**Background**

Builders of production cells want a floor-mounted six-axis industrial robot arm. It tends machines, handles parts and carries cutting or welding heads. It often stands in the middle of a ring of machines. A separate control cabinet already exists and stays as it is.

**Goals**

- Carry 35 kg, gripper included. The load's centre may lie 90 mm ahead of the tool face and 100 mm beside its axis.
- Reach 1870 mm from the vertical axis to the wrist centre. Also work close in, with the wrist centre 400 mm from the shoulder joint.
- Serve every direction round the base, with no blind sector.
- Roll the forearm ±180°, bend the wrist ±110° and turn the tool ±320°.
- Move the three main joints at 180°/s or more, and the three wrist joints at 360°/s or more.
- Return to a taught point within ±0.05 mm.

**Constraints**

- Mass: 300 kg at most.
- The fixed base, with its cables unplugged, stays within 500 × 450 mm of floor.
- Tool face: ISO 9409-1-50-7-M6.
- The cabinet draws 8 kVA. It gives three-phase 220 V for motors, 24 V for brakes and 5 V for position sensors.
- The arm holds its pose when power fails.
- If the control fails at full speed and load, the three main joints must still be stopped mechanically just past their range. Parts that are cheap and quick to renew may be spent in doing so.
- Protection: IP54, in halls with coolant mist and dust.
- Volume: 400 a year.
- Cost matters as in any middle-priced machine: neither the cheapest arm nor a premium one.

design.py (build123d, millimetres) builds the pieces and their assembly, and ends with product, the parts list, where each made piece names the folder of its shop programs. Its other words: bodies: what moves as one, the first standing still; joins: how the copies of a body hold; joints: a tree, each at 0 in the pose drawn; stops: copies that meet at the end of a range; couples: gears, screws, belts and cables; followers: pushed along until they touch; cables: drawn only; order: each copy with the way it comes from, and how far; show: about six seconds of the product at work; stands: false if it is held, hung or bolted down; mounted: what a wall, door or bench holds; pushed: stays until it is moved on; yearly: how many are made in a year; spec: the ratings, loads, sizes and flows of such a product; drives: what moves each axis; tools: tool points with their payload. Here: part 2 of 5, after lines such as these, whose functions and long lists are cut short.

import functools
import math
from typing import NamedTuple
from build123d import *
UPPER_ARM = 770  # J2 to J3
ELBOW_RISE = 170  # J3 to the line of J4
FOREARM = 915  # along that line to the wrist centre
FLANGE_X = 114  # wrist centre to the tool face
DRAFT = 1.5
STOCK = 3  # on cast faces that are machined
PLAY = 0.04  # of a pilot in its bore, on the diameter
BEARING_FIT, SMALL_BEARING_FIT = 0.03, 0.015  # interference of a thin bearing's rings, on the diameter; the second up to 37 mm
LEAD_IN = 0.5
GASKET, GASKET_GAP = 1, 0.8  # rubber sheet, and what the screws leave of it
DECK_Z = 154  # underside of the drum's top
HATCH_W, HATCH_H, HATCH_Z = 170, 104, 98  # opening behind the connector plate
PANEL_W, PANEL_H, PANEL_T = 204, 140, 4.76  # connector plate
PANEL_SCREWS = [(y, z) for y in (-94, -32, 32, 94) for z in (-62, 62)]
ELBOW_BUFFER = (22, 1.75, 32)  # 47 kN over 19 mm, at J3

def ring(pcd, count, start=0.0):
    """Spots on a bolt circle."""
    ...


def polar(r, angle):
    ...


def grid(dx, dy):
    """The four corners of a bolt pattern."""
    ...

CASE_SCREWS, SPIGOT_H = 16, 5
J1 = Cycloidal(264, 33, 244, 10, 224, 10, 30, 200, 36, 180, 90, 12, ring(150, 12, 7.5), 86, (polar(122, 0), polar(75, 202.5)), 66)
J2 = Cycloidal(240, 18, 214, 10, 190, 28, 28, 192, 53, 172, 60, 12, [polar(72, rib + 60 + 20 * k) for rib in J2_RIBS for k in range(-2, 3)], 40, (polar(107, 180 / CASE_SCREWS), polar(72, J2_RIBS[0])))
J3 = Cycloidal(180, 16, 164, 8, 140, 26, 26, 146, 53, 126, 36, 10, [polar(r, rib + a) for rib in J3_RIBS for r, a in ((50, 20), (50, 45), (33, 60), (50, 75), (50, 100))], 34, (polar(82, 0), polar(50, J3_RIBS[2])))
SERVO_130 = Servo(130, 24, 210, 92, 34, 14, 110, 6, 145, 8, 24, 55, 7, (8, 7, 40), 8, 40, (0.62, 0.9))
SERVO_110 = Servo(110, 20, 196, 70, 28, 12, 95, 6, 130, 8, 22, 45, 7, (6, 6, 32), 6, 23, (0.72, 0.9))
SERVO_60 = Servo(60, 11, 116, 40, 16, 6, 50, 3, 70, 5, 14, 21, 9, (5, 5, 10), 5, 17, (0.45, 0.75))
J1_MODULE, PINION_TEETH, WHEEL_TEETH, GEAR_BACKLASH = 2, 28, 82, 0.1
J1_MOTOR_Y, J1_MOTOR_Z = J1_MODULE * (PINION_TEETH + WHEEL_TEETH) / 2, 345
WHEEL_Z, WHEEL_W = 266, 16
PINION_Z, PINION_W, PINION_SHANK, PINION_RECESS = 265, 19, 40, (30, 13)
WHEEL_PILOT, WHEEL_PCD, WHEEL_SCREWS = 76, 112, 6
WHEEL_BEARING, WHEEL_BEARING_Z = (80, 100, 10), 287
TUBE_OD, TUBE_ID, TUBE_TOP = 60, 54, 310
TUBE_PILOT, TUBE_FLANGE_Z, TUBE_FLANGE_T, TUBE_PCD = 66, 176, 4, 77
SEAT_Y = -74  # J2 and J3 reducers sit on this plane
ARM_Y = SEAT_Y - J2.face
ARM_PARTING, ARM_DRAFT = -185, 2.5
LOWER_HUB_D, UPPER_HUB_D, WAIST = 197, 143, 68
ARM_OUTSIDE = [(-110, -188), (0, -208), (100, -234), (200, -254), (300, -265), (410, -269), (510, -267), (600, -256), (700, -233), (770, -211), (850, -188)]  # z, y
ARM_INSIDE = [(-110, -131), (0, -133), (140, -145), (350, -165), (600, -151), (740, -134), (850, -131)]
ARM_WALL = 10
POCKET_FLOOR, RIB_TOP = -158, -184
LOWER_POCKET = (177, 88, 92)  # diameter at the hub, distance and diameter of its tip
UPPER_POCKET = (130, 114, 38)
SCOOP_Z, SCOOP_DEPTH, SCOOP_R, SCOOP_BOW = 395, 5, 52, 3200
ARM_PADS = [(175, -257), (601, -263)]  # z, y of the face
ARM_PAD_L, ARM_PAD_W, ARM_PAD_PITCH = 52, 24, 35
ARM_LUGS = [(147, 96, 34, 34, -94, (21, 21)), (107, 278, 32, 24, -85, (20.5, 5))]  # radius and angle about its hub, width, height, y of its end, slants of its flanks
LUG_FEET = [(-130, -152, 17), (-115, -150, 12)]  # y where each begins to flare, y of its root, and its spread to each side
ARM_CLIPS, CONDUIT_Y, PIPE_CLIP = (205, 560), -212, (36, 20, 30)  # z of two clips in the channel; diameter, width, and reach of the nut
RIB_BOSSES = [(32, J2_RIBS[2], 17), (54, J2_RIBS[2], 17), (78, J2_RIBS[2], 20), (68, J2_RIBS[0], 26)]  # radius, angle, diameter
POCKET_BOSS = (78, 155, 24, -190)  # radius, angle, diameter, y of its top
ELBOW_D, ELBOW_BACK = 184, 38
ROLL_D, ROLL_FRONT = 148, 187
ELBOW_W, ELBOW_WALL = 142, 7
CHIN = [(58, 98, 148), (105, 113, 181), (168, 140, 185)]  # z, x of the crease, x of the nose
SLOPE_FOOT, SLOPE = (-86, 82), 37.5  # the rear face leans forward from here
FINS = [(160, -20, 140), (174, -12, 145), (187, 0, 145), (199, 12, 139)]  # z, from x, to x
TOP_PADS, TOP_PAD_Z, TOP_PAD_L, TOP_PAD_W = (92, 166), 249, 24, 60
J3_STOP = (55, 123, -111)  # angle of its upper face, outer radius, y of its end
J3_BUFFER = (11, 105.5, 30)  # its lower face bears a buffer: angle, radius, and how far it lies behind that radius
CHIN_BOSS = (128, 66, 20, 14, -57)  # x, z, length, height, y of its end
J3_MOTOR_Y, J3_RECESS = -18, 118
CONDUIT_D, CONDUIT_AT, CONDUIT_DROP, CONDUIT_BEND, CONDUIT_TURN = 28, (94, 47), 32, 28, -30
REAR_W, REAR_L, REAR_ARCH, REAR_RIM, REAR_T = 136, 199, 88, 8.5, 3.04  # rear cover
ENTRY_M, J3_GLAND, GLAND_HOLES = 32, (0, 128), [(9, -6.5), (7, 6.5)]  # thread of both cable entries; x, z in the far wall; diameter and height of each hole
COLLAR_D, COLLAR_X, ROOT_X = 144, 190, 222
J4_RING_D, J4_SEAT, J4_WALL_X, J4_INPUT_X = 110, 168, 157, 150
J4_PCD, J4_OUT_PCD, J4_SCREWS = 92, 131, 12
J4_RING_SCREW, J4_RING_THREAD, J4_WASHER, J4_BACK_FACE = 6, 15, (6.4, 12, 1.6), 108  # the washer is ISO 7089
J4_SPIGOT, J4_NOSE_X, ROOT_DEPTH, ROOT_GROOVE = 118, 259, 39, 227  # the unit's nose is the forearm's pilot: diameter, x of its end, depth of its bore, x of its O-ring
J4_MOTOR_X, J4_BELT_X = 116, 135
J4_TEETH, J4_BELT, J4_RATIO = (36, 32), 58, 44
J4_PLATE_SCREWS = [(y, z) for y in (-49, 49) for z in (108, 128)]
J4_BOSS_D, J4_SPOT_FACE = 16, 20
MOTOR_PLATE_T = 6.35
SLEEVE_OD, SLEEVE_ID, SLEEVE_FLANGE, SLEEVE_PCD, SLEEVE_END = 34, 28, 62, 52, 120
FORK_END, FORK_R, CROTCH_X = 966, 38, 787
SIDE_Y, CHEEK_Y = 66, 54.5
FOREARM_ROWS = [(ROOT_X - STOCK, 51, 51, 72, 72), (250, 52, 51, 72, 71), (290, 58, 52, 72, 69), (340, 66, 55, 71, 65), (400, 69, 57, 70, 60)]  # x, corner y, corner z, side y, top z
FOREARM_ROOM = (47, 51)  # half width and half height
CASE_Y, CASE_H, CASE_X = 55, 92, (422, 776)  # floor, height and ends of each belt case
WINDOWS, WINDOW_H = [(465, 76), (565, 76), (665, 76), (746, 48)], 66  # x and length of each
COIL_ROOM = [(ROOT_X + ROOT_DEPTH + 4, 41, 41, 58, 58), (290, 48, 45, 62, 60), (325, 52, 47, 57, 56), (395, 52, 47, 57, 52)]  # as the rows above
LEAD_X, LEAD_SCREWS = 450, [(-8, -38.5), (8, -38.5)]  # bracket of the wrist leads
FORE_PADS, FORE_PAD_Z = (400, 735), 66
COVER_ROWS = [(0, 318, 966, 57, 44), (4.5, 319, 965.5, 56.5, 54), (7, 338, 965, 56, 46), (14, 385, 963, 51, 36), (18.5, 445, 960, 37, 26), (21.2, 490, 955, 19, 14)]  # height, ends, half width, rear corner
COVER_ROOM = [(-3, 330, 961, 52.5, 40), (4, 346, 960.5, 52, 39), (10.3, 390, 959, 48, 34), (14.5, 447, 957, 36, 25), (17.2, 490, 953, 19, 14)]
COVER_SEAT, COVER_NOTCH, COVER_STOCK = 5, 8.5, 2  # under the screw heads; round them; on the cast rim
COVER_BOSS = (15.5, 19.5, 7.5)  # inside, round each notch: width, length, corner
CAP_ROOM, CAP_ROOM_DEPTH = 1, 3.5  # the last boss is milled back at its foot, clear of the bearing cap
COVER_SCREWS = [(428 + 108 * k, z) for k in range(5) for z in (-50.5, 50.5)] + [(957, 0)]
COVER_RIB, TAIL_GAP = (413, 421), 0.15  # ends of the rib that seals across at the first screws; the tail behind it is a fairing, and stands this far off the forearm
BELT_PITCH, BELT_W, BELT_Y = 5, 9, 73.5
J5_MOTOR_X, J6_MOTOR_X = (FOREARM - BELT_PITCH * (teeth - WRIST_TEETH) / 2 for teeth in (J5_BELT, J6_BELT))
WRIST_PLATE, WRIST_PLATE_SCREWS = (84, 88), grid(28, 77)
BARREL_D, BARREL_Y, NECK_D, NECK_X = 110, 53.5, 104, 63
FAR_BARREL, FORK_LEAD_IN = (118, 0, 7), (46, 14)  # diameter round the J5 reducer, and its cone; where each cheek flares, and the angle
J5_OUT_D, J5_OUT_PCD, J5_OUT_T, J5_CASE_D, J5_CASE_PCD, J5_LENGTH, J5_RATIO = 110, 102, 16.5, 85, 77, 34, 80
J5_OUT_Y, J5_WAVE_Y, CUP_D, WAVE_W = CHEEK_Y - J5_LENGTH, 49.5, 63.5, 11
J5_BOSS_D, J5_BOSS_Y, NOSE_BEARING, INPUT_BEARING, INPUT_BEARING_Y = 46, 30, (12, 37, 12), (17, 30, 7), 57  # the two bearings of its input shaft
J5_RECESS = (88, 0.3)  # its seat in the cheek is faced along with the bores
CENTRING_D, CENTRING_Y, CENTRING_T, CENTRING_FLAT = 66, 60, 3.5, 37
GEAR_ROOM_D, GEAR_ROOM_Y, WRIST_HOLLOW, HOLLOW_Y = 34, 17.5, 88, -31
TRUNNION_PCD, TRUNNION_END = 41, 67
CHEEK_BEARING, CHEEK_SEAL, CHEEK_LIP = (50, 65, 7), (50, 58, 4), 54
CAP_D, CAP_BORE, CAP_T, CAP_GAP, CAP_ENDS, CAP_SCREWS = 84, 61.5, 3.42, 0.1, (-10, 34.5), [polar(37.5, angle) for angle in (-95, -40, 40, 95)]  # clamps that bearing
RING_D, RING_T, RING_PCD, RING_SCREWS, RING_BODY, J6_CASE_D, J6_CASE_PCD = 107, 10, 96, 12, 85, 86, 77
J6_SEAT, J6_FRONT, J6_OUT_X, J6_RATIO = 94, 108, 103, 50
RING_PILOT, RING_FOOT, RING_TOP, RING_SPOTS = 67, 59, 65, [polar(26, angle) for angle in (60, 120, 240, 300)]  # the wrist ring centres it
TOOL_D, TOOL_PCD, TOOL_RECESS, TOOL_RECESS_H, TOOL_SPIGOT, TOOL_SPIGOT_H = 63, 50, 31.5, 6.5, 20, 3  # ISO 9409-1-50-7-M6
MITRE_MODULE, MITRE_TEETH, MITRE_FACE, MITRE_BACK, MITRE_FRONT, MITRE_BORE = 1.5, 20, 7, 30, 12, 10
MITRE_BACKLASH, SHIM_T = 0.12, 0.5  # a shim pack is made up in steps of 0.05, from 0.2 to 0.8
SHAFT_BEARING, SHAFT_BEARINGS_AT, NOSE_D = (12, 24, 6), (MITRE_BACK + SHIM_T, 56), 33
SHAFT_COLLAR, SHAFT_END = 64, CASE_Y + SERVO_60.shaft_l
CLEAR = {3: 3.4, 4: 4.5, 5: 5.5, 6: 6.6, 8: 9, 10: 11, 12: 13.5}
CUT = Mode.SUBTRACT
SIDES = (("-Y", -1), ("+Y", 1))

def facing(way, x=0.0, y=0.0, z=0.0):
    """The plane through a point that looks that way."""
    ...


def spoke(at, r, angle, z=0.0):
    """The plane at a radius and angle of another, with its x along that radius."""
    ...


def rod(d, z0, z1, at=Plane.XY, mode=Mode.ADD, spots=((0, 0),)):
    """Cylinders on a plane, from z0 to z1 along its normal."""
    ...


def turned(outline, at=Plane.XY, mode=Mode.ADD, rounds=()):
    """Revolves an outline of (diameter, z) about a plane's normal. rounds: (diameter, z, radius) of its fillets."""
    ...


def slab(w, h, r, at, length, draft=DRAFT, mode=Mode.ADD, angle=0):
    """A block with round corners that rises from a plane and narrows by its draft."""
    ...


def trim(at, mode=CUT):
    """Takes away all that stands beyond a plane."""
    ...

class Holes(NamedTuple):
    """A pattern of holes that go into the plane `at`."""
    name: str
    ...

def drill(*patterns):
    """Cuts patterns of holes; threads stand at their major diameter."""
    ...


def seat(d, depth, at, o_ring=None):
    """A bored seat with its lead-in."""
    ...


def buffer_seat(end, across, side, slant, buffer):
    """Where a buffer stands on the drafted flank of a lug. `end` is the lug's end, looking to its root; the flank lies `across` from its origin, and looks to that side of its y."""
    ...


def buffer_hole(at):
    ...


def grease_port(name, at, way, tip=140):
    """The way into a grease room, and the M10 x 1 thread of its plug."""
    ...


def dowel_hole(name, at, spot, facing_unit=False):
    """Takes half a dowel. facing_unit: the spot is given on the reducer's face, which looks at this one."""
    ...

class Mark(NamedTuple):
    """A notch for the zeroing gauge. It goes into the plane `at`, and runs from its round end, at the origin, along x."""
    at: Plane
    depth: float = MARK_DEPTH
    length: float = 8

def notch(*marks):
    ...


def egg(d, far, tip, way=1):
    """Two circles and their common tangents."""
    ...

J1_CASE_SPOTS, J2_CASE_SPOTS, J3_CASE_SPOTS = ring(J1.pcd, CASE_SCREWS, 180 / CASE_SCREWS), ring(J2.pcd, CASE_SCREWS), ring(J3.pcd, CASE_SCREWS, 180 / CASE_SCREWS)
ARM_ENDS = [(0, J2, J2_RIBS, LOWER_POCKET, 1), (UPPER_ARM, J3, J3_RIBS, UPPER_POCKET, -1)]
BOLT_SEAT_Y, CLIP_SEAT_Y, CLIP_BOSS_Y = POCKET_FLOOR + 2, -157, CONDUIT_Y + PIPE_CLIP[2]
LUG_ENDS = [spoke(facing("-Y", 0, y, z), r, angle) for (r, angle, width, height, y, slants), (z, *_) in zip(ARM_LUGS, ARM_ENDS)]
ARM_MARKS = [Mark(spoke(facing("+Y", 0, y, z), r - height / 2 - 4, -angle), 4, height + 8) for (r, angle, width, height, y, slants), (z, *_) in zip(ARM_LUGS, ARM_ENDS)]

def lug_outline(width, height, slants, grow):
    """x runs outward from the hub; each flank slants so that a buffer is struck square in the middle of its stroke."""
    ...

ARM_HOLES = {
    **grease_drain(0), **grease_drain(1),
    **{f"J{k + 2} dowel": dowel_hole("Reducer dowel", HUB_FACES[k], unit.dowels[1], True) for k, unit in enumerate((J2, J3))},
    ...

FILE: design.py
def arm_plan(inset=0.0):
    """Both hubs, joined by two hollow arcs."""
    r0, r1, w = LOWER_HUB_D / 2 - inset, UPPER_HUB_D / 2 - inset, WAIST / 2 - inset
    reach = lambda r, bow: math.sqrt((r + bow) ** 2 - (w + bow) ** 2)
    bow = 1000.0
    for _ in range(40):
        bow *= (UPPER_ARM / (reach(r0, bow) + reach(r1, bow))) ** 2
    z = reach(r0, bow)
    low, high = (r0 * (w + bow) / (r0 + bow), r0 * z / (r0 + bow)), (r1 * (w + bow) / (r1 + bow), UPPER_ARM - r1 * (UPPER_ARM - z) / (r1 + bow))
    with BuildSketch() as plan:
        with BuildLine():
            ThreePointArc((-low[0], low[1]), (0, -r0), low)
            ThreePointArc(low, (w, z), high)
            ThreePointArc(high, (0, UPPER_ARM + r1), (-high[0], high[1]))
            ThreePointArc((-high[0], high[1]), (-w, z), (-low[0], low[1]))
        make_face()
    return plan.sketch


def arm_bow(outside=0.0, inside=0.0):
    with BuildSketch(Plane.YZ.offset(-LOWER_HUB_D)) as side:
        with BuildLine():
            outer = Spline(*[(y + outside, z) for z, y in ARM_OUTSIDE])
            inner = Spline(*[(y - inside, z) for z, y in ARM_INSIDE])
            Line(outer @ 0, inner @ 0)
            Line(outer @ 1, inner @ 1)
        make_face()
    return side.sketch


def arm_beam(inset=0.0):
    """The plan, drafted both ways from the parting."""
    plan = facing("-Y", y=ARM_PARTING) * arm_plan(inset)
    for way, depth in ((-1, 95), (1, 65)):
        loft([plan, facing("-Y", y=ARM_PARTING + way * depth) * arm_plan(inset + depth * math.tan(math.radians(ARM_DRAFT if way < 0 else DRAFT)))])


@functools.cache
def arm_outside():
    with BuildPart() as arm:
        arm_beam()
        extrude(arm_bow(), 2 * LOWER_HUB_D, dir=(1, 0, 0), mode=Mode.INTERSECT)
        for way, radius in ((1, 13), (-1, 2)):
            fillet(arm.faces().filter_by(lambda f: f.normal_at().Y * way > 0.8)[0].edges(), radius)
        crown = min(y for z, y in ARM_OUTSIDE) + SCOOP_DEPTH
        with BuildSketch(facing("+Z", 0, crown - SCOOP_R, SCOOP_Z)):
            Circle(SCOOP_R)
        scoop = revolve(axis=Axis((0, crown + SCOOP_BOW, SCOOP_Z), (1, 0, 0)), revolution_arc=8, mode=Mode.PRIVATE)
        add(scoop.rotate(Axis((0, crown + SCOOP_BOW, SCOOP_Z), (1, 0, 0)), -4), mode=CUT)
        for z, y in ARM_PADS:
            slab(ARM_PAD_L, ARM_PAD_W, 3, facing("-Y", 0, y + 13, z), 13, 3)
        for end, (r, angle, width, height, y, slants), (knee, root, spread) in zip(LUG_ENDS, ARM_LUGS, LUG_FEET):  # the buffers touch 2 degrees beyond each range of J2 and J3
            sections = ((0, width), (y - knee, width), (y - root, width + 2 * spread))
            loft([end.offset(depth) * lug_outline(across, height, slants, depth * math.tan(math.radians(DRAFT))) for depth, across in sections], ruled=True)
        for (z, unit, ribs, (d, far, tip), way), hub in zip(ARM_ENDS, (LOWER_HUB_D, UPPER_HUB_D)):
            floor = facing("-Y", 0, POCKET_FLOOR, z)
            turned([(0, 0), (hub - 3, 0), (hub - 4.5, POCKET_FLOOR - ARM_Y - STOCK), (0, POCKET_FLOOR - ARM_Y - STOCK)], floor)
            with BuildPart(mode=CUT):
                loft([floor * egg(d - 3, far, tip - 3, way), floor.offset(115) * egg(d + 3, far, tip + 3, way)])
                height = POCKET_FLOOR - RIB_TOP
                turned([(0, -1), (d / 6 + 2, -1), (d / 6, height + 1), (0, height + 1)], floor, CUT)
                for angle in ribs:
                    along = Plane(floor.from_local_coords((*polar(d / 4 + 3, angle), -1)), x_dir=floor.x_dir, z_dir=floor.z_dir)
                    slab(d / 2, 8, 2, along, height + 1, mode=CUT, angle=angle)
                if unit is J2:
                    for r, angle, boss in RIB_BOSSES:
                        turned([(0, -1), (boss, -1), (boss - 2, height + 0.5), (0, height + 0.5)], spoke(floor, r, angle), CUT)
                    r, angle, boss, y = POCKET_BOSS
                    turned([(0, -1), (boss, -1), (boss - 3, POCKET_FLOOR - y), (0, POCKET_FLOOR - y)], floor.shift_origin(floor.from_local_coords(polar(r, angle))), CUT)
    return arm.part


@functools.cache
def arm_room():
    """The cable channel from pocket to pocket"""
    with BuildPart() as room:
        arm_beam(ARM_WALL)
        extrude(arm_bow(ARM_WALL + SCOOP_DEPTH - 1, ARM_WALL + 3), 2 * LOWER_HUB_D, dir=(1, 0, 0), mode=Mode.INTERSECT)
        trim(facing("-Z", z=LOWER_POCKET[1] + 10))
        trim(facing("+Z", z=UPPER_ARM - UPPER_POCKET[1] + 25))
        for z in ARM_CLIPS:
            turned([(0, 0), (22, 0), (26, 26), (0, 26)], facing("+Y", 0, CLIP_BOSS_Y, z), CUT)
    return room.part


def make_upper_arm():
    with BuildPart() as arm:
        add(arm_outside())
        add(arm_room(), mode=CUT)
        for (z, unit, *_), hub in zip(ARM_ENDS, (LOWER_HUB_D, UPPER_HUB_D)):
            rod(hub + 2, 0, STOCK + 1, facing("+Y", 0, ARM_Y, z), CUT)
            seat(unit.spigot, SPIGOT_H + 1, facing("+Y", 0, ARM_Y, z))
        notch(*ARM_MARKS)
        drill(*ARM_HOLES.values())
    return arm.part


# ---- Elbow housing


def belt_span(teeth, belt):
    """The distance between the axes of two pulleys in an endless belt."""
    r1, r2 = (n * BELT_PITCH / (2 * math.pi) for n in teeth)
    span = belt * BELT_PITCH / 2
    for _ in range(30):
        a = math.asin((r1 - r2) / span)
        span = (belt * BELT_PITCH - r1 * (math.pi + 2 * a) - r2 * (math.pi - 2 * a)) / (2 * math.cos(a))
    return span


J4_MOTOR_Z = ELBOW_RISE - belt_span(J4_TEETH, J4_BELT)
J3_SEAT, J3_PAD = facing("-Y", y=SEAT_Y), facing("+Y", y=J3_MOTOR_Y)
ROLL = facing("+X", z=ELBOW_RISE)
REAR_FACE = Plane((SLOPE_FOOT[0], 0, SLOPE_FOOT[1]), x_dir=(0, -1, 0), z_dir=(-math.cos(math.radians(SLOPE)), 0, math.sin(math.radians(SLOPE))))
REAR_SCREWS = [(s * x, y) for s in (-1, 1) for x, y in ((36, 9), (62, 84), (57, 142), (28, 184))]
CONDUIT_FACE = facing("-Z", *CONDUIT_AT, CHIN[0][0])
J3_THROAT, J3_FLOOR, J4_THROAT, J4_BACK_CUT = 50, SEAT_Y + J3.depth + 2, 66, 7.5
J3_STOP_END = facing("+Y", y=J3_STOP[2])
J3_BUFFER_SEAT = buffer_seat(spoke(J3_STOP_END, J3_BUFFER[1], -J3_BUFFER[0]), -J3_BUFFER[2], 1, 0, ELBOW_BUFFER)
J3_MARK, J4_MARK = Mark(spoke(J3_SEAT, J3.od / 2, ARM_LUGS[1][1])), Mark(spoke(ROLL.offset(ROLL_FRONT), COLLAR_D / 2, 90))
ELBOW_HOLES = {
    "J3 case": Holes("J3 case screws", "tap", J3_SEAT, J3_CASE_SPOTS, J3.screw, 21),
    "J3 dowel": dowel_hole("Reducer dowel", J3_SEAT, J3.dowels[0]),
    "J4 dowel": dowel_hole("J4 dowel", ROLL.offset(J4_SEAT), (J4_PCD / 2, 0)),
    "J3 motor": Holes("J3 motor screws", "tap", J3_PAD, ring(SERVO_110.pcd, 4, 45), SERVO_110.screw, 15),
    "J4 ring": Holes("J4 reducer screws", "drill", facing("-X", J4_WALL_X, 0, ELBOW_RISE), ring(J4_PCD, J4_SCREWS, 15), CLEAR[J4_RING_SCREW], J4_SEAT - J4_WALL_X, True),
    "J4 plate": Holes("J4 motor plate screws", "tap", facing("-X", J4_MOTOR_X + MOTOR_PLATE_T), [(y, -z) for y, z in J4_PLATE_SCREWS], 5, 12),
    "rear": Holes("rear cover screws", "tap", REAR_FACE, REAR_SCREWS, 4, 7.5),
    "top": Holes("equipment pads", "tap", facing("+Z", z=TOP_PAD_Z), [(x, y) for x in TOP_PADS for y in (-18, 18)], 5, 6),
    "conduit": Holes("conduit fitting", "tap", CONDUIT_FACE, [(0, 0)], ENTRY_M, ELBOW_WALL + 2, True, fine=1.5),
    "gland": Holes("J3 cable gland", "tap", facing("+Y", J3_GLAND[0], ELBOW_W / 2, J3_GLAND[1]), [(0, 0)], ENTRY_M, ELBOW_WALL, True, fine=1.5),
    "chin": Holes("cable tie mount", "tap", facing("+X", CHIN_BOSS[0] + CHIN_BOSS[2] / 2 - 0.5, CHIN_BOSS[4] + 7, CHIN_BOSS[1]), [(0, 0)], 5, 6),
    "buffer": buffer_hole(J3_BUFFER_SEAT),
    **grease_port("J3 grease inlet", facing("-X", 1 - ELBOW_D / 2, J3_FLOOR + 10), (ELBOW_D - J3_THROAT) / 2, 118),
}


def elbow_body(wall=0.0):
    """The motor room and the J4 barrel above it; with wall, their hollow."""
    sections = []
    for k, (z, crease, nose) in enumerate(CHIN):
        half = ELBOW_W / 2 - wall
        with BuildSketch(Plane.XY.offset(z + (wall if k == 0 else 0))) as plan:
            with BuildLine():
                ThreePointArc((crease - wall / 2, -half), (nose - wall, 0), (crease - wall / 2, half))
                Polyline((crease - wall / 2, half), (SLOPE_FOOT[0] + wall, half), (SLOPE_FOOT[0] - 4 + wall, 0), (SLOPE_FOOT[0] + wall, -half), (crease - wall / 2, -half))
            make_face()
        sections.append(plan.sketch)
    loft(sections)
    rod(ROLL_D - 2 * wall, SLOPE_FOOT[0] + 20, ROLL_FRONT + STOCK, ROLL)


def rear_outline(inset=0.0):
    """The rear cover: straight sides and an arched top. With an inset, the opening under it, which goes round the screws."""
    half = REAR_W / 2 - inset
    with BuildSketch() as outline:
        with Locations((0, REAR_L - REAR_ARCH)):
            Ellipse(half, REAR_ARCH - inset)
        with Locations((0, 3 + inset)):
            Rectangle(2 * half, REAR_L - REAR_ARCH - 3 - inset, align=(Align.CENTER, Align.MIN))
        fillet(outline.vertices().group_by(Axis.Y)[0], 16 - inset / 2)
        with Locations(*REAR_SCREWS):
            Circle(5.5, mode=CUT if inset else Mode.PRIVATE)
    return outline.sketch


@functools.cache
def elbow_outside():
    with BuildPart() as elbow:
        elbow_body()
        for z, x0, x1 in FINS:
            y = math.sqrt((ROLL_D / 2) ** 2 - (z - ELBOW_RISE) ** 2)
            for way, side in (("-Y", -1), ("+Y", 1)):
                slab(x1 - x0, 8, 3, facing(way, (x0 + x1) / 2, side * (y - 4), z + 2), 6.5, 10)
        trim(REAR_FACE.offset(STOCK))
        for x in TOP_PADS:
            for way in ("-Y", "+Y"):
                slab(TOP_PAD_L, 18, 4, facing(way, x, 0, TOP_PAD_Z - 9), TOP_PAD_W / 2, 1)
        for way in ("-Y", "+Y"):  # zero block of J4, under the barrel
            slab(34, 34, 4, facing(way, 158, 0, 86), 13)
        face, back = SEAT_Y - STOCK, ELBOW_BACK
        turned([(0, -face), (ELBOW_D - 3, -face), (ELBOW_D, 0), (ELBOW_D - 2, -back), (0, -back)], facing("-Y"), rounds=[(ELBOW_D - 2, -back, 7)])
        (upper, outer, y), (lower, r, behind), inner = J3_STOP, J3_BUFFER, J3.od / 2 - 1
        foot = lambda radius: lower + math.degrees(math.asin(behind / radius))
        with BuildSketch(facing("-Y", y=y)) as stop:
            with BuildLine():
                arcs = [CenterArc((0, 0), radius, foot(radius), upper - foot(radius)) for radius in (inner, outer)]
                for end in (0, 1):
                    Line(arcs[0] @ end, arcs[1] @ end)
            make_face()
            fillet(stop.vertices(), 2)
        extrude(stop.sketch, -40 - y, dir=(0, 1, 0), taper=-DRAFT)
        x, z, length, height, y = CHIN_BOSS
        slab(length, height, 2, facing("-Y", x, -30, z), -30 - y, 1)
        slab(J3_RECESS, J3_RECESS, 14, J3_PAD.offset(STOCK), 120, -0.5, CUT)
        turned([(0, STOCK + 1), (J3.pilot - 6, STOCK + 1), (J3.pilot - 8, STOCK - J3.depth - 2), (0, STOCK - J3.depth - 2)], J3_SEAT, CUT, [(J3.pilot - 8, STOCK - J3.depth - 2, 4)])
    return elbow.part

@functools.cache
def elbow_room():
    """Round the J4 motor and its belt"""
    with BuildPart() as room:
        elbow_body(ELBOW_WALL)
        trim(REAR_FACE.offset(-12))
        trim(facing("+X", J4_WALL_X - STOCK))
        floor, screws = -J3.depth - 7, -J3.depth - 3.5  # behind the J3 pocket; the wall steps back from the motor outside it
        turned([(0, 0), (J3.od - 2, 0), (J3.od - 2, screws), (J3.pilot + 12, screws), (J3.pilot + 5, floor), (0, floor)], J3_SEAT, CUT)
        for side in (-1, 1):  # pillars of the motor plate
            slab(32, 40, 5, facing("+X", J4_MOTOR_X + MOTOR_PLATE_T + STOCK, side * 56, 118), 60, 0, CUT)
        rod(J4_BOSS_D, STOCK, -STOCK - 1, ELBOW_HOLES["J4 plate"].at, CUT, ELBOW_HOLES["J4 plate"].spots)
        extrude(REAR_FACE.offset(-14) * rear_outline(REAR_RIM), 40)
        rod(J4_THROAT, J4_WALL_X - 10, J4_SEAT, ROLL)
        rod(J4_RING_D - 2 * STOCK, J4_SEAT + STOCK, ROLL_FRONT + 30, ROLL)
        rod(J4_THROAT, J4_SEAT, J4_SEAT + STOCK, ROLL)
    return room.part


def make_elbow_housing():
    with BuildPart() as elbow:
        add(elbow_outside())
        add(elbow_room(), mode=CUT)
        trim(REAR_FACE)
        trim(ROLL.offset(ROLL_FRONT))
        seat(J4_RING_D, ROLL_FRONT - J4_SEAT, ROLL.offset(ROLL_FRONT), "J4 O-ring")
        rod(J4_BACK_FACE, J4_WALL_X - J4_BACK_CUT, J4_WALL_X, ROLL, CUT)
        rod(J4_SPOT_FACE, 0, STOCK + 1, ELBOW_HOLES["J4 plate"].at, CUT, ELBOW_HOLES["J4 plate"].spots)
        rod(J3.od + 3, 0, 40, J3_SEAT, CUT)
        seat(J3.pilot, J3.depth + 2, J3_SEAT, "J3 O-ring")
        slab(J3_RECESS - 3, J3_RECESS - 3, 12, J3_PAD, STOCK + 1, 0, CUT)
        seat(SERVO_110.pilot, SERVO_110.pilot_h + 1, J3_PAD, "Motor O-ring 110")
        rod(J3_THROAT, 0, -40, J3_PAD, CUT)
        notch(J3_MARK, J4_MARK)
        drill(*ELBOW_HOLES.values())
    return elbow.part


# ---- Forearm and its covers

ROOT_FACE = facing("-X", ROOT_X)
SEAT_X, SEAT_HALF, SEAT_CORNER = COVER_ROWS[0][1] - 1, COVER_ROWS[0][3] + 4, COVER_ROWS[0][4] + 2  # the face milled for a cover
J5_CASE_SPOTS, J6_CASE_SPOTS = ring(J5_CASE_PCD, CASE_SCREWS, 180 / CASE_SCREWS)[1:-1], ring(J6_CASE_PCD, CASE_SCREWS, 180 / CASE_SCREWS)  # J5 leaves room for the cover's last screw
CENTRING_SEAT, CENTRING_ROOM, CENTRING_CORNER = facing("+Y", FOREARM, CENTRING_Y), (J5_CASE_D + 1, CENTRING_FLAT + 0.5), 7.2
CHEEK_SHOULDER = facing("-Y", FOREARM, CHEEK_BEARING[2] - TRUNNION_END)  # the bearing stops here; the seal, behind it, on the lip
CHEEK_SEAL_DEPTH, FORK_Y, J5_SEAT = CHEEK_SEAL[2] + 0.3, CHEEK_Y - J5_RECESS[1], facing("-Y", FOREARM, CHEEK_Y)
ROOT_MARK, CHEEK_MARK = Mark(spoke(ROOT_FACE, COLLAR_D / 2 - 2, 270)), Mark(spoke(facing("-Z", FOREARM, 0, -FOREARM_ROWS[-1][4]), -CHEEK_Y - 4, 270))
LEAD_SEAT, LEAD_SEAT_SIZE = facing("+Y", LEAD_X, CASE_Y, CASE_H / 2 - 11), (48, 20, 8)
FOREARM_HOLES = {
    "root": Holes("J4 output screws", "tap", ROOT_FACE, ring(J4_OUT_PCD, J4_SCREWS, 15), 5, 13),
    **{f"cover {way}": Holes("cover screws", "tap", facing(way, y=side * SIDE_Y), COVER_SCREWS, 4, 7.5) for way, side in SIDES},
    "J6 plate": Holes("J6 motor plate screws", "tap", facing("-Y", J6_MOTOR_X, -CASE_Y), WRIST_PLATE_SCREWS, 4, CASE_Y - FOREARM_ROOM[0], True),
    "J5 plate": Holes("J5 motor plate screws", "tap", facing("+Y", J5_MOTOR_X, CASE_Y), WRIST_PLATE_SCREWS, 4, CASE_Y - FOREARM_ROOM[0], True),
    "bracket": Holes("lead bracket screws", "tap", facing("+Y", LEAD_X, CASE_Y), LEAD_SCREWS, 4, CASE_Y - FOREARM_ROOM[0], True),
    "J5 case": Holes("J5 reducer screws", "drill", CENTRING_SEAT, J5_CASE_SPOTS, CLEAR[4], CENTRING_Y - CHEEK_Y, True),
    "cap": Holes("bearing cap screws", "tap", facing("-Y", FOREARM, -SIDE_Y), CAP_SCREWS, 3, 8),
    "J4 dowel": dowel_hole("J4 dowel", ROOT_FACE, (J4_OUT_PCD / 2, 0)),
    "top": Holes("equipment pads", "tap", facing("+Z", z=FORE_PAD_Z), [(x, y) for x in FORE_PADS for y in (-16, 16)], 5, 7),
}


def four_arcs(x, corner_y, corner_z, side, top):
    """A section of the forearm: a circle at the root, a crowned box further on."""
    a, b = corner_y, corner_z
    with BuildSketch(facing("+X", x)) as section:
        with BuildLine():
            ThreePointArc((a, b), (0, top), (-a, b))
            ThreePointArc((-a, b), (-side, 0), (-a, -b))
            ThreePointArc((-a, -b), (0, -top), (a, -b))
            ThreePointArc((a, -b), (side, 0), (a, b))
        make_face()
    return section.sketch


def cover_outline(x0, x1, half, rear, inset=0.0):
    with BuildSketch() as outline:
        with Locations(((x0 + x1) / 2, 0)):
            Rectangle(x1 - x0 - 2 * inset, 2 * (half - inset))
        fillet(outline.vertices().group_by(Axis.X)[0], rear - inset)
        fillet(outline.vertices().group_by(Axis.X)[-1], min(FORK_R, rear) - inset)
    return outline.sketch


@functools.cache
def forearm_outside():
    with BuildPart() as forearm:
        loft([four_arcs(*row) for row in FOREARM_ROWS])
        extrude(four_arcs(*FOREARM_ROWS[-1]), FORK_END + 10 - FOREARM_ROWS[-1][0], dir=(1, 0, 0))
        with BuildPart(mode=CUT):  # the round ends of the cheeks
            with Locations((FORK_END, 0, 0)):
                Box(2 * FORK_R + 4, 160, 140)
            for way, side in SIDES:
                slab(200, 2 * FOREARM_ROWS[-1][4] + 2, FORK_R + 4, facing(way, FORK_END + 1.5 - 100), 81, 1.2, CUT)
        for x in FORE_PADS:
            for way, side in SIDES:
                slab(TOP_PAD_L, 12, 3, facing(way, x, 0, FORE_PAD_Z - 6), 27, 1)
        for way, side in SIDES:  # belt cases
            slab(CASE_X[1] - CASE_X[0], CASE_H, 14, facing(way, sum(CASE_X) / 2, side * (CASE_Y + 2)), 20, -DRAFT, CUT)
    return forearm.part


@functools.cache
def forearm_room():
    """The hollow for motors and cables, its windows, and the gap of the fork."""
    half_y, half_z = FOREARM_ROOM
    with BuildPart() as room:
        rod(J4_SPIGOT - 2 * STOCK, ROOT_X - 30, COIL_ROOM[0][0] + 2, facing("+X"))
        loft([four_arcs(*row) for row in (*COIL_ROOM, (CASE_X[0] - 12, half_y - 3, half_z - 5, half_y - 1, half_z - 1))], ruled=True)
        slab(2 * half_y, 2 * half_z, 6, facing("+X", CASE_X[0] - 25), CROTCH_X - 9 - CASE_X[0] + 25, 0)
        for x, length in WINDOWS:
            slab(length, WINDOW_H, 8, facing("-Y", x, SIDE_Y + 20), 2 * SIDE_Y + 40, 0)
        slab(240, 2 * (CHEEK_Y - 2), 10, facing("+Z", CROTCH_X + 120, 0, -80), 160, 0)
    return room.part


def flatted(d, flat, corner=0.0):
    """A circle with a flat toward +x."""
    with BuildSketch() as outline:
        Circle(d / 2)
        with Locations((flat, 0)):
            Rectangle(d, d, align=(Align.MIN, Align.CENTER), mode=CUT)
        if corner:
            fillet(outline.vertices().group_by(Axis.X)[-1], corner)
    return outline.sketch


def make_forearm():
    with BuildPart() as forearm:
        add(forearm_outside())
        add(forearm_room(), mode=CUT)
        trim(ROOT_FACE)
        seat(J4_SPIGOT, ROOT_DEPTH, ROOT_FACE, "Root O-ring")
        slab(240, 2 * FORK_Y, 12, facing("+Z", CROTCH_X + 135, 0, -80), 160, 0, CUT)
        x, angle = FOREARM + FORK_LEAD_IN[0], FORK_LEAD_IN[1]
        with BuildSketch(Plane.XY.offset(-80)) as mouth:
            flare = FORK_Y + 20 * math.tan(math.radians(angle))
            Polygon((x, -FORK_Y), (x + 20, -flare), (x + 20, flare), (x, FORK_Y), align=None)
        extrude(mouth.sketch, 160, dir=(0, 0, 1), mode=CUT)
        rod(J5_RECESS[0], 0, 1, J5_SEAT, CUT)
        for way, side in SIDES:
            slab(2 * (FORK_END - SEAT_X), 2 * SEAT_HALF, SEAT_CORNER, facing(way, FORK_END, side * SIDE_Y), 10, 0, CUT)
        for key in ("J5 plate", "J6 plate"):
            slab(WRIST_PLATE[0] + 12, CASE_H - 2, 8, FOREARM_HOLES[key].at, 3, 0, CUT)
        slab(*LEAD_SEAT_SIZE, LEAD_SEAT, 3, 0, CUT)
        seat(CHEEK_BEARING[1] - BEARING_FIT, SIDE_Y + CHEEK_SHOULDER.origin.Y, facing("-Y", FOREARM, -SIDE_Y))
        seat(CHEEK_SEAL[1], CHEEK_SEAL_DEPTH, CHEEK_SHOULDER)
        rod(CHEEK_LIP, 0, -10, CHEEK_SHOULDER, CUT)
        extrude(CENTRING_SEAT * flatted(*CENTRING_ROOM, CENTRING_CORNER), 10, dir=(0, 1, 0), mode=CUT)
        seat(CENTRING_D, 10, CENTRING_SEAT, "J5 case O-ring")
        notch(ROOT_MARK, CHEEK_MARK)
        drill(*FOREARM_HOLES.values())
    return forearm.part


TAIL_FACE = facing("-Z", z=TAIL_GAP - GASKET_GAP)
COVER_HOLES = Holes("cover screws", "drill", facing("+Z", z=COVER_SEAT), COVER_SCREWS, CLEAR[4], COVER_SEAT, True)
CAP_RELIEF = facing("-Z", FOREARM + CAP_ENDS[1] + CAP_ROOM, 0, CAP_ROOM_DEPTH)
COVER_NOTCHES = [((x, y), math.copysign(90, y) if y else 0) for x, y in COVER_SCREWS]  # each opens to the nearest edge


def cover_skin():
    """Its sealing face lies on z = 0, and x is that of the forearm."""
    loft([Plane.XY.offset(z) * cover_outline(*row) for z, *row in COVER_ROWS[1:4]])
    for rows in (COVER_ROWS[:2], COVER_ROWS[3:]):
        loft([Plane.XY.offset(z) * cover_outline(*row) for z, *row in rows], ruled=True)
    extrude(cover_outline(*COVER_ROWS[0][1:]), COVER_STOCK, dir=(0, 0, -1))


@functools.cache
def cover_casting():
    with BuildPart() as cover:
        cover_skin()
        with BuildPart(mode=CUT):
            loft([Plane.XY.offset(z) * cover_outline(*row) for z, *row in COVER_ROOM], ruled=True)
            for x, y in COVER_SCREWS:
                slab(*COVER_BOSS, facing("-Z", x + (0 if y else 2), y * 1.04, 18), 22, 2, CUT, 0 if y else 90)
            slab(COVER_RIB[1] - COVER_RIB[0] + 2, 2 * COVER_ROWS[0][3], 1, facing("-Z", sum(COVER_RIB) / 2, 0, 18), 22, 2, CUT)
    return cover.part


def make_side_cover():
    with BuildPart() as cover:
        add(cover_casting())
        trim(TAIL_FACE)
        with Locations((COVER_RIB[0] - 0.5, 0, 0)):
            Box(FORK_END, 3 * COVER_ROWS[0][3], COVER_STOCK, align=(Align.MIN, Align.CENTER, Align.MAX), mode=CUT)
        with Locations(CAP_RELIEF):
            Box(COVER_BOSS[0], COVER_BOSS[0], CAP_ROOM_DEPTH, align=(Align.MAX, Align.CENTER, Align.MIN), mode=CUT)
        with BuildSketch(COVER_HOLES.at):
            with Locations(*[Location(spot, angle) for spot, angle in COVER_NOTCHES]):
                SlotCenterPoint((6, 0), (12, 0), COVER_NOTCH)
        extrude(amount=20, mode=CUT)
        drill(COVER_HOLES)
    return cover.part


# ---- Wrist body

WRIST_FRONT, TRUNNION_SEAT = facing("+X", NECK_X), facing("-Y", y=-BARREL_Y)
J5_OUT_FACE, J5_BOSS_TOP = facing("+Y", y=J5_OUT_Y), facing("+Y", y=J5_BOSS_Y)
J5_OUT_SPOTS, J5_DOWEL_SPOT = ring(J5_OUT_PCD, 12, 15)[1:-1], (-J5_OUT_PCD / 2, 0)  # none lies over the J6 shaft
J6_FLANGE_SPOTS, RIB_BORE, NOSE_END = ring(RING_PCD, RING_SCREWS, -30), 21, 10
WRIST_MARKS = Mark(spoke(TRUNNION_SEAT, BARREL_D / 2 - 2, 270)), Mark(spoke(WRIST_FRONT, NECK_D / 2 - 2, 105))  # of J5, and of J6, whose gauge sits on the flange's dowel hole
WRIST_HOLES = {
    "J6 case": Holes("J6 reducer screws", "tap", WRIST_FRONT, J6_FLANGE_SPOTS[3:], 4, 10),
    "J6 case through": Holes("J6 reducer screws, into the J5 pocket", "tap", WRIST_FRONT, J6_FLANGE_SPOTS[:3], 4, 15, True),
    "ring": Holes("wrist ring screws", "tap", facing("+X", RING_FOOT), RING_SPOTS, 3, 8.5),
    "trunnion": Holes("trunnion screws", "tap", TRUNNION_SEAT, ring(TRUNNION_PCD, 8, 22.5), 3, 9),
    "J5 output": Holes("J5 output screws", "tap", J5_OUT_FACE, J5_OUT_SPOTS, 4, 10),
    "dowel": dowel_hole("J5 dowel", J5_OUT_FACE, J5_DOWEL_SPOT),
    "grease": Holes("grease port of the mitre gears", "tap", facing("-X", -BARREL_D / 2, -8), [(0, 0)], 10, (BARREL_D - WRIST_HOLLOW) / 2 + 1, True, fine=1),
}


@functools.cache
def wrist_outside():
    with BuildPart() as wrist:
        (wide, start, full), end = FAR_BARREL, BARREL_Y + STOCK
        turned([(0, -end), (BARREL_D, -end), (BARREL_D, start), (wide, full), (wide, end), (0, end)], facing("+Y"))
        rod(NECK_D, 0, NECK_X + STOCK, facing("+X"))
    return wrist.part


@functools.cache
def wrist_room():
    """The gear room and the pocket of the J5 reducer"""
    with BuildPart() as room:
        near, far = HOLLOW_Y, GEAR_ROOM_Y - STOCK
        turned([(0, -BARREL_Y - 25), (GEAR_ROOM_D - 6, -BARREL_Y - 25), (GEAR_ROOM_D - 6, near), (WRIST_HOLLOW, near), (WRIST_HOLLOW, far), (0, far)], facing("+Y"), rounds=[(WRIST_HOLLOW, near, 8), (WRIST_HOLLOW, far, 8)])
        slab(far - near - 2, 58, 10, facing("+X", 0, (near + far) / 2), WRIST_HOLLOW / 2 + 1, 1)
        rod(GEAR_ROOM_D - 6, 0, NECK_X + 25, facing("+X"))
        boss, floor, top = J5_BOSS_D + 4, J5_OUT_Y + STOCK, J5_BOSS_Y + STOCK
        rod(GEAR_ROOM_D - 6, 0, top, facing("+Y"))
        turned([(0, top), (boss, top), (boss, floor), (J5_OUT_D - 2 * STOCK, floor), (J5_OUT_D - 2 * STOCK, BARREL_Y + 25), (0, BARREL_Y + 25)], facing("+Y"))
    return room.part


def make_wrist_body():
    with BuildPart() as wrist:
        add(wrist_outside())
        add(wrist_room(), mode=CUT)
        for way, side in SIDES:
            trim(facing(way, y=side * BARREL_Y))
        trim(WRIST_FRONT)
        seat(J5_OUT_D, BARREL_Y - J5_BOSS_Y, facing("+Y", y=BARREL_Y))
        turned([(J5_BOSS_D, J5_OUT_Y), (J5_OUT_D, J5_OUT_Y), (J5_OUT_D, J5_BOSS_Y), (J5_BOSS_D, J5_BOSS_Y)], facing("+Y"), CUT)
        seat(NOSE_BEARING[1] - SMALL_BEARING_FIT, NOSE_BEARING[2], J5_BOSS_TOP)
        seat(GEAR_ROOM_D, J5_BOSS_Y + BARREL_Y, TRUNNION_SEAT, "Trunnion O-ring")
        seat(RING_PILOT, NECK_X - RING_FOOT, WRIST_FRONT)
        rod(GEAR_ROOM_D, NOSE_END, NECK_X, facing("+X"), CUT)
        notch(*WRIST_MARKS)
        drill(*WRIST_HOLES.values())
    return wrist.part


# ---- Turned and hobbed pieces


def groove(d, cord, z):
    """The corners of an O-ring's groove in a diameter d, going toward +z."""
    half, root = round(0.67 * cord, 1), d - 1.6 * cord
    return [(d, z - half), (root, z - half), (root, z + half), (d, z + half)]


def keyway_top(d, key):
    return d / 2 + key[1] - KEY_DEPTH[key[0]] + 0.3


def keyway(d, key, z0, z1):
    """A hub's keyway, toward +x."""
    with Locations((0, 0, z0)):
        Box(keyway_top(d, key), key[0], z1 - z0, align=(Align.MIN, Align.CENTER, Align.MIN), mode=CUT)


def key_seat(d, key, z):
    """The floor of a shaft's keyway; the plane's x runs along the shaft."""
    return Plane((d / 2 - KEY_DEPTH[key[0]], 0, z), x_dir=(0, 0, 1), z_dir=(1, 0, 0))


def key_slot(d, key, z):
    with BuildSketch(key_seat(d, key, z)) as slot:
        SlotOverall(key[2], key[0])
    extrude(slot.sketch, d, mode=CUT)


def half_tooth(module, teeth, radius, backlash):
    """Half the angle that an involute tooth takes up at a radius."""
    involute = lambda a: math.tan(a) - a
    pitch, pressure = module * teeth / 2, math.radians(20)
    return (math.pi * module / 2 - backlash) / (2 * pitch) + involute(pressure) - involute(math.acos(min(pitch * math.cos(pressure) / radius, 1)))


def spur_outline(module, teeth):
    """Involute teeth as a hob leaves them, the first on +x."""
    pitch = module * teeth / 2
    root, start = pitch - 1.25 * module, pitch - 0.85 * module
    flank = [(r, math.degrees(half_tooth(module, teeth, r, GEAR_BACKLASH))) for r in (start, pitch, pitch + module)]
    foot = flank[0][1] + math.degrees(0.27 * module / root)
    with BuildLine() as tooth:
        for side in (-1, 1):
            ThreePointArc(*[polar(r, side * t) for r, t in flank])
            ThreePointArc(polar(start, side * flank[0][1]), polar(root + 0.13 * module, side * (0.7 * flank[0][1] + 0.3 * foot)), polar(root, side * foot))
        ThreePointArc(*[polar(pitch + module, side * flank[-1][1]) for side in (-1, 0, 1)])
        Line(polar(root, foot), polar(root, 360 / teeth - foot))
    with BuildSketch() as outline:
        add(Face(Wire([edge.rotate(Axis.Z, k * 360 / teeth) for k in range(teeth) for edge in tooth.edges()])))
    return outline.sketch


KEY_DEPTH = {3: 1.8, 5: 3, 6: 3.5, 8: 4}  # DIN 6885, in the shaft
C = LEAD_IN
TUBE_TOP_OF_FLANGE, TUBE_BOTTOM, TUBE_GROOVE = TUBE_FLANGE_Z + TUBE_FLANGE_T, DECK_Z + 4, 168
TUBE_HOLES = Holes("flange screws", "drill", facing("+Z", z=TUBE_TOP_OF_FLANGE), ring(TUBE_PCD, 4), CLEAR[4], TUBE_FLANGE_T, True)


def make_cable_tube():
    pilot, flange = TUBE_PILOT - PLAY, J1.spigot - 1
    with BuildPart() as tube:
        turned([(TUBE_ID + 3, TUBE_BOTTOM), (pilot - 2 * C, TUBE_BOTTOM), (pilot, TUBE_BOTTOM + C), *groove(pilot, 2.5, TUBE_GROOVE), (pilot, TUBE_FLANGE_Z), (flange, TUBE_FLANGE_Z), (flange, TUBE_TOP_OF_FLANGE),
                (TUBE_OD, TUBE_TOP_OF_FLANGE), (TUBE_OD, TUBE_TOP - 3), (TUBE_OD - 2, TUBE_TOP), (TUBE_ID + 2, TUBE_TOP), (TUBE_ID, TUBE_TOP - 1), (TUBE_ID, TUBE_BOTTOM + 1.5)])
        drill(TUBE_HOLES)
    return tube.part


WHEEL_TOP, WHEEL_HUB, WHEEL_JOURNAL = WHEEL_BEARING_Z + WHEEL_BEARING[2], WHEEL_BEARING[0] + 6, WHEEL_BEARING[0] + BEARING_FIT
WHEEL_HOLES = Holes("screws to the reducer", "drill", facing("+Z", z=WHEEL_Z + WHEEL_W - 6.5), ring(WHEEL_PCD, WHEEL_SCREWS), CLEAR[6], WHEEL_W - 6.5, True, (11, 7))


def make_j1_centre_gear():
    journal = WHEEL_JOURNAL
    with BuildPart() as wheel:
        extrude(Plane.XY.offset(WHEEL_Z) * spur_outline(J1_MODULE, WHEEL_TEETH), WHEEL_W, dir=(0, 0, 1))
        turned([(0, WHEEL_Z + 1), (WHEEL_HUB, WHEEL_Z + 1), (WHEEL_HUB, WHEEL_BEARING_Z), (journal, WHEEL_BEARING_Z), (journal, WHEEL_TOP - C), (journal - 2 * C, WHEEL_TOP), (0, WHEEL_TOP)])
        seat(WHEEL_PILOT, 5, facing("-Z", z=WHEEL_Z))
        rod(J1.bore, WHEEL_Z, WHEEL_TOP, mode=CUT)
        drill(WHEEL_HOLES)
    return wheel.part


PINION_TOP = J1_MOTOR_Z - SERVO_130.collar


def make_j1_pinion():
    bore, (recess, deep) = SERVO_130.shaft + PLAY / 2, PINION_RECESS
    with BuildPart() as pinion:
        extrude(Plane.XY.offset(PINION_Z) * spur_outline(J1_MODULE, PINION_TEETH), PINION_W, dir=(0, 0, 1))
        turned([(0, PINION_Z + 1), (PINION_SHANK, PINION_Z + 1), (PINION_SHANK, PINION_TOP - C), (PINION_SHANK - 2 * C, PINION_TOP), (0, PINION_TOP)])
        seat(bore, PINION_TOP - PINION_Z, facing("+Z", z=PINION_TOP))
        rod(recess, PINION_Z, PINION_Z + deep, mode=CUT)
        keyway(SERVO_130.shaft, SERVO_130.key, PINION_Z, PINION_TOP)
    return pinion.part


SLEEVE_SEAT, SLEEVE_T = J4_NOSE_X - 9, 4  # its flange lies in a dish of the J4 unit's nose
SLEEVE_HOLES = Holes("flange screws", "drill", facing("+Z", z=SLEEVE_SEAT + SLEEVE_T), ring(SLEEVE_PCD, 4), CLEAR[3], SLEEVE_T, True)


def make_cable_sleeve():
    top = SLEEVE_SEAT + SLEEVE_T
    with BuildPart() as sleeve:
        turned([(SLEEVE_ID + 2, SLEEVE_END), (SLEEVE_OD - 2 * C, SLEEVE_END), (SLEEVE_OD, SLEEVE_END + C), (SLEEVE_OD, SLEEVE_SEAT), (SLEEVE_FLANGE, SLEEVE_SEAT), (SLEEVE_FLANGE, top),
                (SLEEVE_ID + 4, top), (SLEEVE_ID, top - 2), (SLEEVE_ID, SLEEVE_END + 1)])
        drill(SLEEVE_HOLES)
    return sleeve.part


# Along the wrist's shafts, z counts from the wrist centre.
BEARING_A, BEARING_B = SHAFT_BEARINGS_AT
BEARING_END, SPACER_END, PULLEY_BORE = BEARING_B + SHAFT_BEARING[2], BEARING_B - SHIM_T, SERVO_60.shaft
MITRE_KEY, MITRE_KEY_Z, PULLEY_KEY_Z, SHAFT_START = (3, 3, 10), 22, (SHAFT_COLLAR + SHAFT_END) / 2, MITRE_FRONT + 1
COLLAR_OD, SPACER_PLAY = 15.5, 0.2
SHAFT_HOLES = [Holes("gear screw", "tap", facing("-Z", z=SHAFT_START), [(0, 0)], 4, 10), Holes("pulley screw", "tap", facing("+Z", z=SHAFT_END), [(0, 0)], 5, 9)]


def make_bevel_shaft():
    gear, journal, end = MITRE_BORE - PLAY / 2, SHAFT_BEARING[0], PULLEY_BORE - PLAY / 2
    with BuildPart() as shaft:
        turned([(0, SHAFT_START), (gear - 2 * C, SHAFT_START), (gear, SHAFT_START + C), (gear, BEARING_A + 0.5), (journal - 2 * C, BEARING_A + 0.5), (journal, BEARING_A + 0.5 + C), (journal, BEARING_END),
                (COLLAR_OD, BEARING_END), (COLLAR_OD, SHAFT_COLLAR), (end, SHAFT_COLLAR), (end, SHAFT_END - C), (end - 2 * C, SHAFT_END), (0, SHAFT_END)])
        key_slot(MITRE_BORE, MITRE_KEY, MITRE_KEY_Z)
        key_slot(PULLEY_BORE, SERVO_60.key, PULLEY_KEY_Z)
        drill(*SHAFT_HOLES)
    return shaft.part


def make_bearing_spacer():
    """Shorter than the rib between the outer rings; its shims leave the shaft 0.02 to 0.05 of end float."""
    with BuildPart() as spacer:
        rod(COLLAR_OD, BEARING_A + SHAFT_BEARING[2], SPACER_END)
        rod(SHAFT_BEARING[0] + SPACER_PLAY, BEARING_A, BEARING_END, mode=CUT)
    return spacer.part


def bearing_bores(top):
    """From the outer end inward: the seats of a shaft's two bearings, and the rib between them."""
    od, rib = SHAFT_BEARING[1], BEARING_A + SHAFT_BEARING[2]
    return [(od + 2 * C, top), (od, top - C), (od, BEARING_B), (RIB_BORE, BEARING_B), (RIB_BORE, rib), (od, rib), (od, BEARING_A + C), (od + 2 * C, BEARING_A)]


TRUNNION_GROOVE, JOURNAL_D, JOURNAL_Z, HEAD_SEAT = 49, CHEEK_BEARING[0] - PLAY / 4, TRUNNION_END - CHEEK_BEARING[2], 3.5
TRUNNION_FACE = facing("+Z", z=TRUNNION_END)
TRUNNION_HOLES = [Holes("screws to the wrist body", "drill", TRUNNION_FACE.offset(-HEAD_SEAT), WRIST_HOLES["trunnion"].spots, CLEAR[3], TRUNNION_END - HEAD_SEAT - BARREL_Y, True, (6, HEAD_SEAT + 0.5)),
                  Holes("threads for a puller", "tap", TRUNNION_FACE, ring(TRUNNION_PCD, 2), 4, 7)]


def make_trunnion():
    """Slides through the cheek's bearing and seal, and is screwed on from outside."""
    pilot, journal = GEAR_ROOM_D - PLAY, JOURNAL_D
    with BuildPart() as trunnion:
        turned([(NOSE_D - 2 * C, BEARING_A), (NOSE_D, BEARING_A + C), (NOSE_D, BARREL_Y - 12), (pilot, BARREL_Y - 11), *groove(pilot, 1.5, TRUNNION_GROOVE), (pilot, BARREL_Y), (journal - 1.5, BARREL_Y), (journal, BARREL_Y + 1.5),
                (journal, TRUNNION_END - 0.3), (journal - 0.6, TRUNNION_END), *bearing_bores(TRUNNION_END)])
        drill(*TRUNNION_HOLES)
    return trunnion.part


RING_HOLES = Holes("screws to the wrist body", "drill", facing("+Z", z=RING_TOP - HEAD_SEAT), RING_SPOTS, CLEAR[3], RING_TOP - HEAD_SEAT - RING_FOOT, True, (6, HEAD_SEAT + 0.5))


def make_wrist_ring():
    """Bears the J6 shaft, and centres the J6 reducer on the wrist body."""
    pilot = RING_PILOT - PLAY
    with BuildPart() as wrist_ring:
        turned([(NOSE_D - 2 * C, BEARING_A), (NOSE_D, BEARING_A + C), (NOSE_D, RING_FOOT), (pilot - 2 * C, RING_FOOT), (pilot, RING_FOOT + C), (pilot, RING_TOP - C), (pilot - 2 * C, RING_TOP), *bearing_bores(RING_TOP)])
        drill(RING_HOLES)
    return wrist_ring.part


TOOL_FACE, TOOL_T, TOOL_DOWEL_DEPTH = facing("+Z", z=FLANGE_X), FLANGE_X - J6_OUT_X, 7

TOOL_HOLES = [
    Holes("screws to the reducer", "drill", TOOL_FACE.offset(-5.5), ring(TOOL_PCD, 8, 22.5), CLEAR[5], TOOL_T - 5.5, True, (9, 6)),
    Holes("tool screws", "tap", TOOL_FACE, ring(TOOL_PCD, 8, 90)[1:], 6, TOOL_T, True),
    Holes("tool dowel", "ream", TOOL_FACE, ring(TOOL_PCD, 8, 90)[:1], 6, TOOL_T, True),  # its far end takes the reducer's dowel
]


def make_tool_flange():
    spigot, foot = TOOL_SPIGOT - PLAY, J6_OUT_X - TOOL_SPIGOT_H
    with BuildPart() as flange:
        turned([(0, foot), (spigot - 2 * C, foot), (spigot, foot + C), (spigot, J6_OUT_X), (TOOL_D - 2 * C, J6_OUT_X), (TOOL_D, J6_OUT_X + C), (TOOL_D, FLANGE_X - C), (TOOL_D - 2 * C, FLANGE_X), (0, FLANGE_X)])
        seat(TOOL_RECESS, TOOL_RECESS_H, TOOL_FACE)
        drill(*TOOL_HOLES)
    return flange.part


HUB_D, HUB_PCD, HUB_T, HUB_PILOT, HUB_COLLAR, SHAFT_FLOAT = 34, 27, 3, 14, 20, 0.3
NOSE_BEARING_Y, INPUT_BEARING_END = J5_BOSS_Y - NOSE_BEARING[2], INPUT_BEARING_Y + INPUT_BEARING[2]
HUB_HOLES = [Holes("flange screws", "drill", facing("+Z", z=J5_WAVE_Y + HUB_T), ring(HUB_PCD, 4, 45), CLEAR[3], HUB_T, True), SHAFT_HOLES[1]]


def make_j5_input_shaft():
    """Runs in a bearing on each side of the wave generator; the pulley clamps the outer one against the collar."""
    nose, pilot, journal, end = NOSE_BEARING[0], HUB_PILOT - PLAY, INPUT_BEARING[0], PULLEY_BORE - PLAY / 2
    tip, step, top = NOSE_BEARING_Y - C, J5_BOSS_Y + SHAFT_FLOAT, INPUT_BEARING_END - SHAFT_FLOAT
    with BuildPart() as shaft:
        turned([(0, tip), (nose - 2 * C, tip), (nose, tip + C), (nose, step), (pilot - 2 * C, step), (pilot, step + C), (pilot, J5_WAVE_Y), (HUB_D, J5_WAVE_Y), (HUB_D, J5_WAVE_Y + HUB_T), (HUB_COLLAR, J5_WAVE_Y + HUB_T),
                (HUB_COLLAR, INPUT_BEARING_Y), (journal, INPUT_BEARING_Y), (journal, top - C), (journal - 2 * C, top), (end, top), (end, SHAFT_END - C), (end - 2 * C, SHAFT_END), (0, SHAFT_END)])
        key_slot(PULLEY_BORE, SERVO_60.key, PULLEY_KEY_Z)
        drill(*HUB_HOLES)
    return shaft.part


CENTRING_FOOT, CENTRING_GROOVE, CENTRING_TOP, CENTRING_BORE = J5_WAVE_Y + 0.8, CHEEK_Y - 2, INPUT_BEARING_END + 1.5, HUB_D + 3
CENTRING_FACE = facing("+Z", z=CENTRING_Y + CENTRING_T)
CENTRING_HOLES = [Holes("J5 reducer screws", "drill", CENTRING_FACE, J5_CASE_SPOTS, CLEAR[4], CENTRING_T, True), Holes("threads for jack screws", "tap", CENTRING_FACE, ring(J5_CASE_PCD, 2, 90), 4, CENTRING_T, True)]


def make_centring_ring():
    """Centres the J5 reducer in the cheek, bears its input shaft, and spreads the load of its screws. Two jack screws draw it."""
    pilot, od, flange = CENTRING_D - PLAY, INPUT_BEARING[1] - SMALL_BEARING_FIT, CENTRING_Y + CENTRING_T
    with BuildPart() as centring:
        turned([(CENTRING_BORE, CENTRING_FOOT), (pilot - 2 * C, CENTRING_FOOT), (pilot, CENTRING_FOOT + C), *groove(pilot, 1.5, CENTRING_GROOVE), (pilot, CENTRING_Y), (J5_CASE_D, CENTRING_Y), (J5_CASE_D, flange),
                (CENTRING_BORE + 3, flange), (CENTRING_BORE, CENTRING_TOP), (od - 3, CENTRING_TOP), (od - 3, INPUT_BEARING_END), (od, INPUT_BEARING_END), (od, INPUT_BEARING_Y + C), (od + 2 * C, INPUT_BEARING_Y), (CENTRING_BORE, INPUT_BEARING_Y)])
        trim(facing("+X", CENTRING_FLAT))
        drill(*CENTRING_HOLES)
    return centring.part



SOCKETS, SOCKET_W = [((0, 28), 140), ((44, -27), 93)], 43  # place and length of two bulkhead housings: size 24 B for power, 10 B for signals
HEXAGON_STANDOFF_M = 3  # thread, major diameter
HEXAGON_STANDOFF_L = 8  # length
HEXAGON_STANDOFF_AF = 5.5  # width across flats
HEXAGON_STANDOFF_DEPTH = 4.0  # thread depth from each end; half of L where it runs right through
BOARD_AT, BOARD_SIZE, BOARD_HOLES, BOARD_STUD_L = (-53, -23), (56, 48, 1.6), grid(48, 40), 8
BOARD_PLUGS = [(-14, 12), (0, -10)]  # battery, encoders
EARTH_AT, BATTERY_AT, STUD_L = (-77, 14), (2, -25), 15  # two clinch studs M5
CELL_D, CELL_L = 14.4, 50.5  # size AA
BRACKET_T, BRACKET_BEND = 2.66, 3
HARNESS_D, BUNDLE_D = 32, 14  # all leads in the base, and the four wrist leads, side by side
LOOP_R, LOOP_Z, LOOP_FLOOR, LOOP_TURNS = 100, 105, 26, 2.25  # the coil of the harness: its radius, its height at the clip and on the bottom cover, and its free turns
LOOP_ENTRY = [(0, 0, 145), (45, 180, 75), (75, 240, LOOP_FLOOR)]  # from the tube down to those turns: radius, angle and height of each corner
LOOP_TAIL = [(LOOP_R, LOOP_Z), (106, 116), (110, 124), (110, 124)]  # behind the clip it passes over them: radius and height, every 45 degrees
CLIP_LINER, CLIP_BAND, CLIP_W, CLIP_LEG = 1.8, 1, 12, 9


def shifted(at, spots):
    return [(at[0] + x, at[1] + y) for x, y in spots]


def punch(d, spots):
    with Locations(*spots):
        Circle(d / 2, mode=CUT)


def socket_screws(length):
    return grid(length - 10, SOCKET_W - 11)


def socket_cutout(length):
    RectangleRounded(length - 28, SOCKET_W - 8, 3, mode=CUT)


PANEL_HOLES = {  # clinch studs close their holes; the socket screws have sealing rings
    "sockets": Holes("socket screws", "tap", facing("+Z", z=PANEL_T), [spot for at, length in SOCKETS for spot in shifted(at, socket_screws(length))], 4, PANEL_T, True),
    "studs": Holes("clinch studs", "ream", facing("+Z", z=PANEL_T), [EARTH_AT, BATTERY_AT], 5, PANEL_T, True),
    "board": Holes("clinch studs of the board", "ream", facing("+Z", z=PANEL_T), shifted(BOARD_AT, BOARD_HOLES), 3, PANEL_T, True),
}


def connector_plate_outline():
    with BuildSketch() as plate:
        RectangleRounded(PANEL_W, PANEL_H, 6)
        for at, length in SOCKETS:
            with Locations(at):
                socket_cutout(length)
        punch(CLEAR[5], PANEL_SCREWS)
    return plate.sketch


def make_connector_plate():
    with BuildPart() as plate:
        extrude(connector_plate_outline(), PANEL_T)
        drill(*PANEL_HOLES.values())
    return plate.part


def connector_gasket_outline():
    with BuildSketch() as gasket:
        RectangleRounded(PANEL_W, PANEL_H, 6)
        RectangleRounded(HATCH_W + 2, HATCH_H + 2, 12, mode=CUT)
        punch(CLEAR[5], PANEL_SCREWS)
    return gasket.sketch
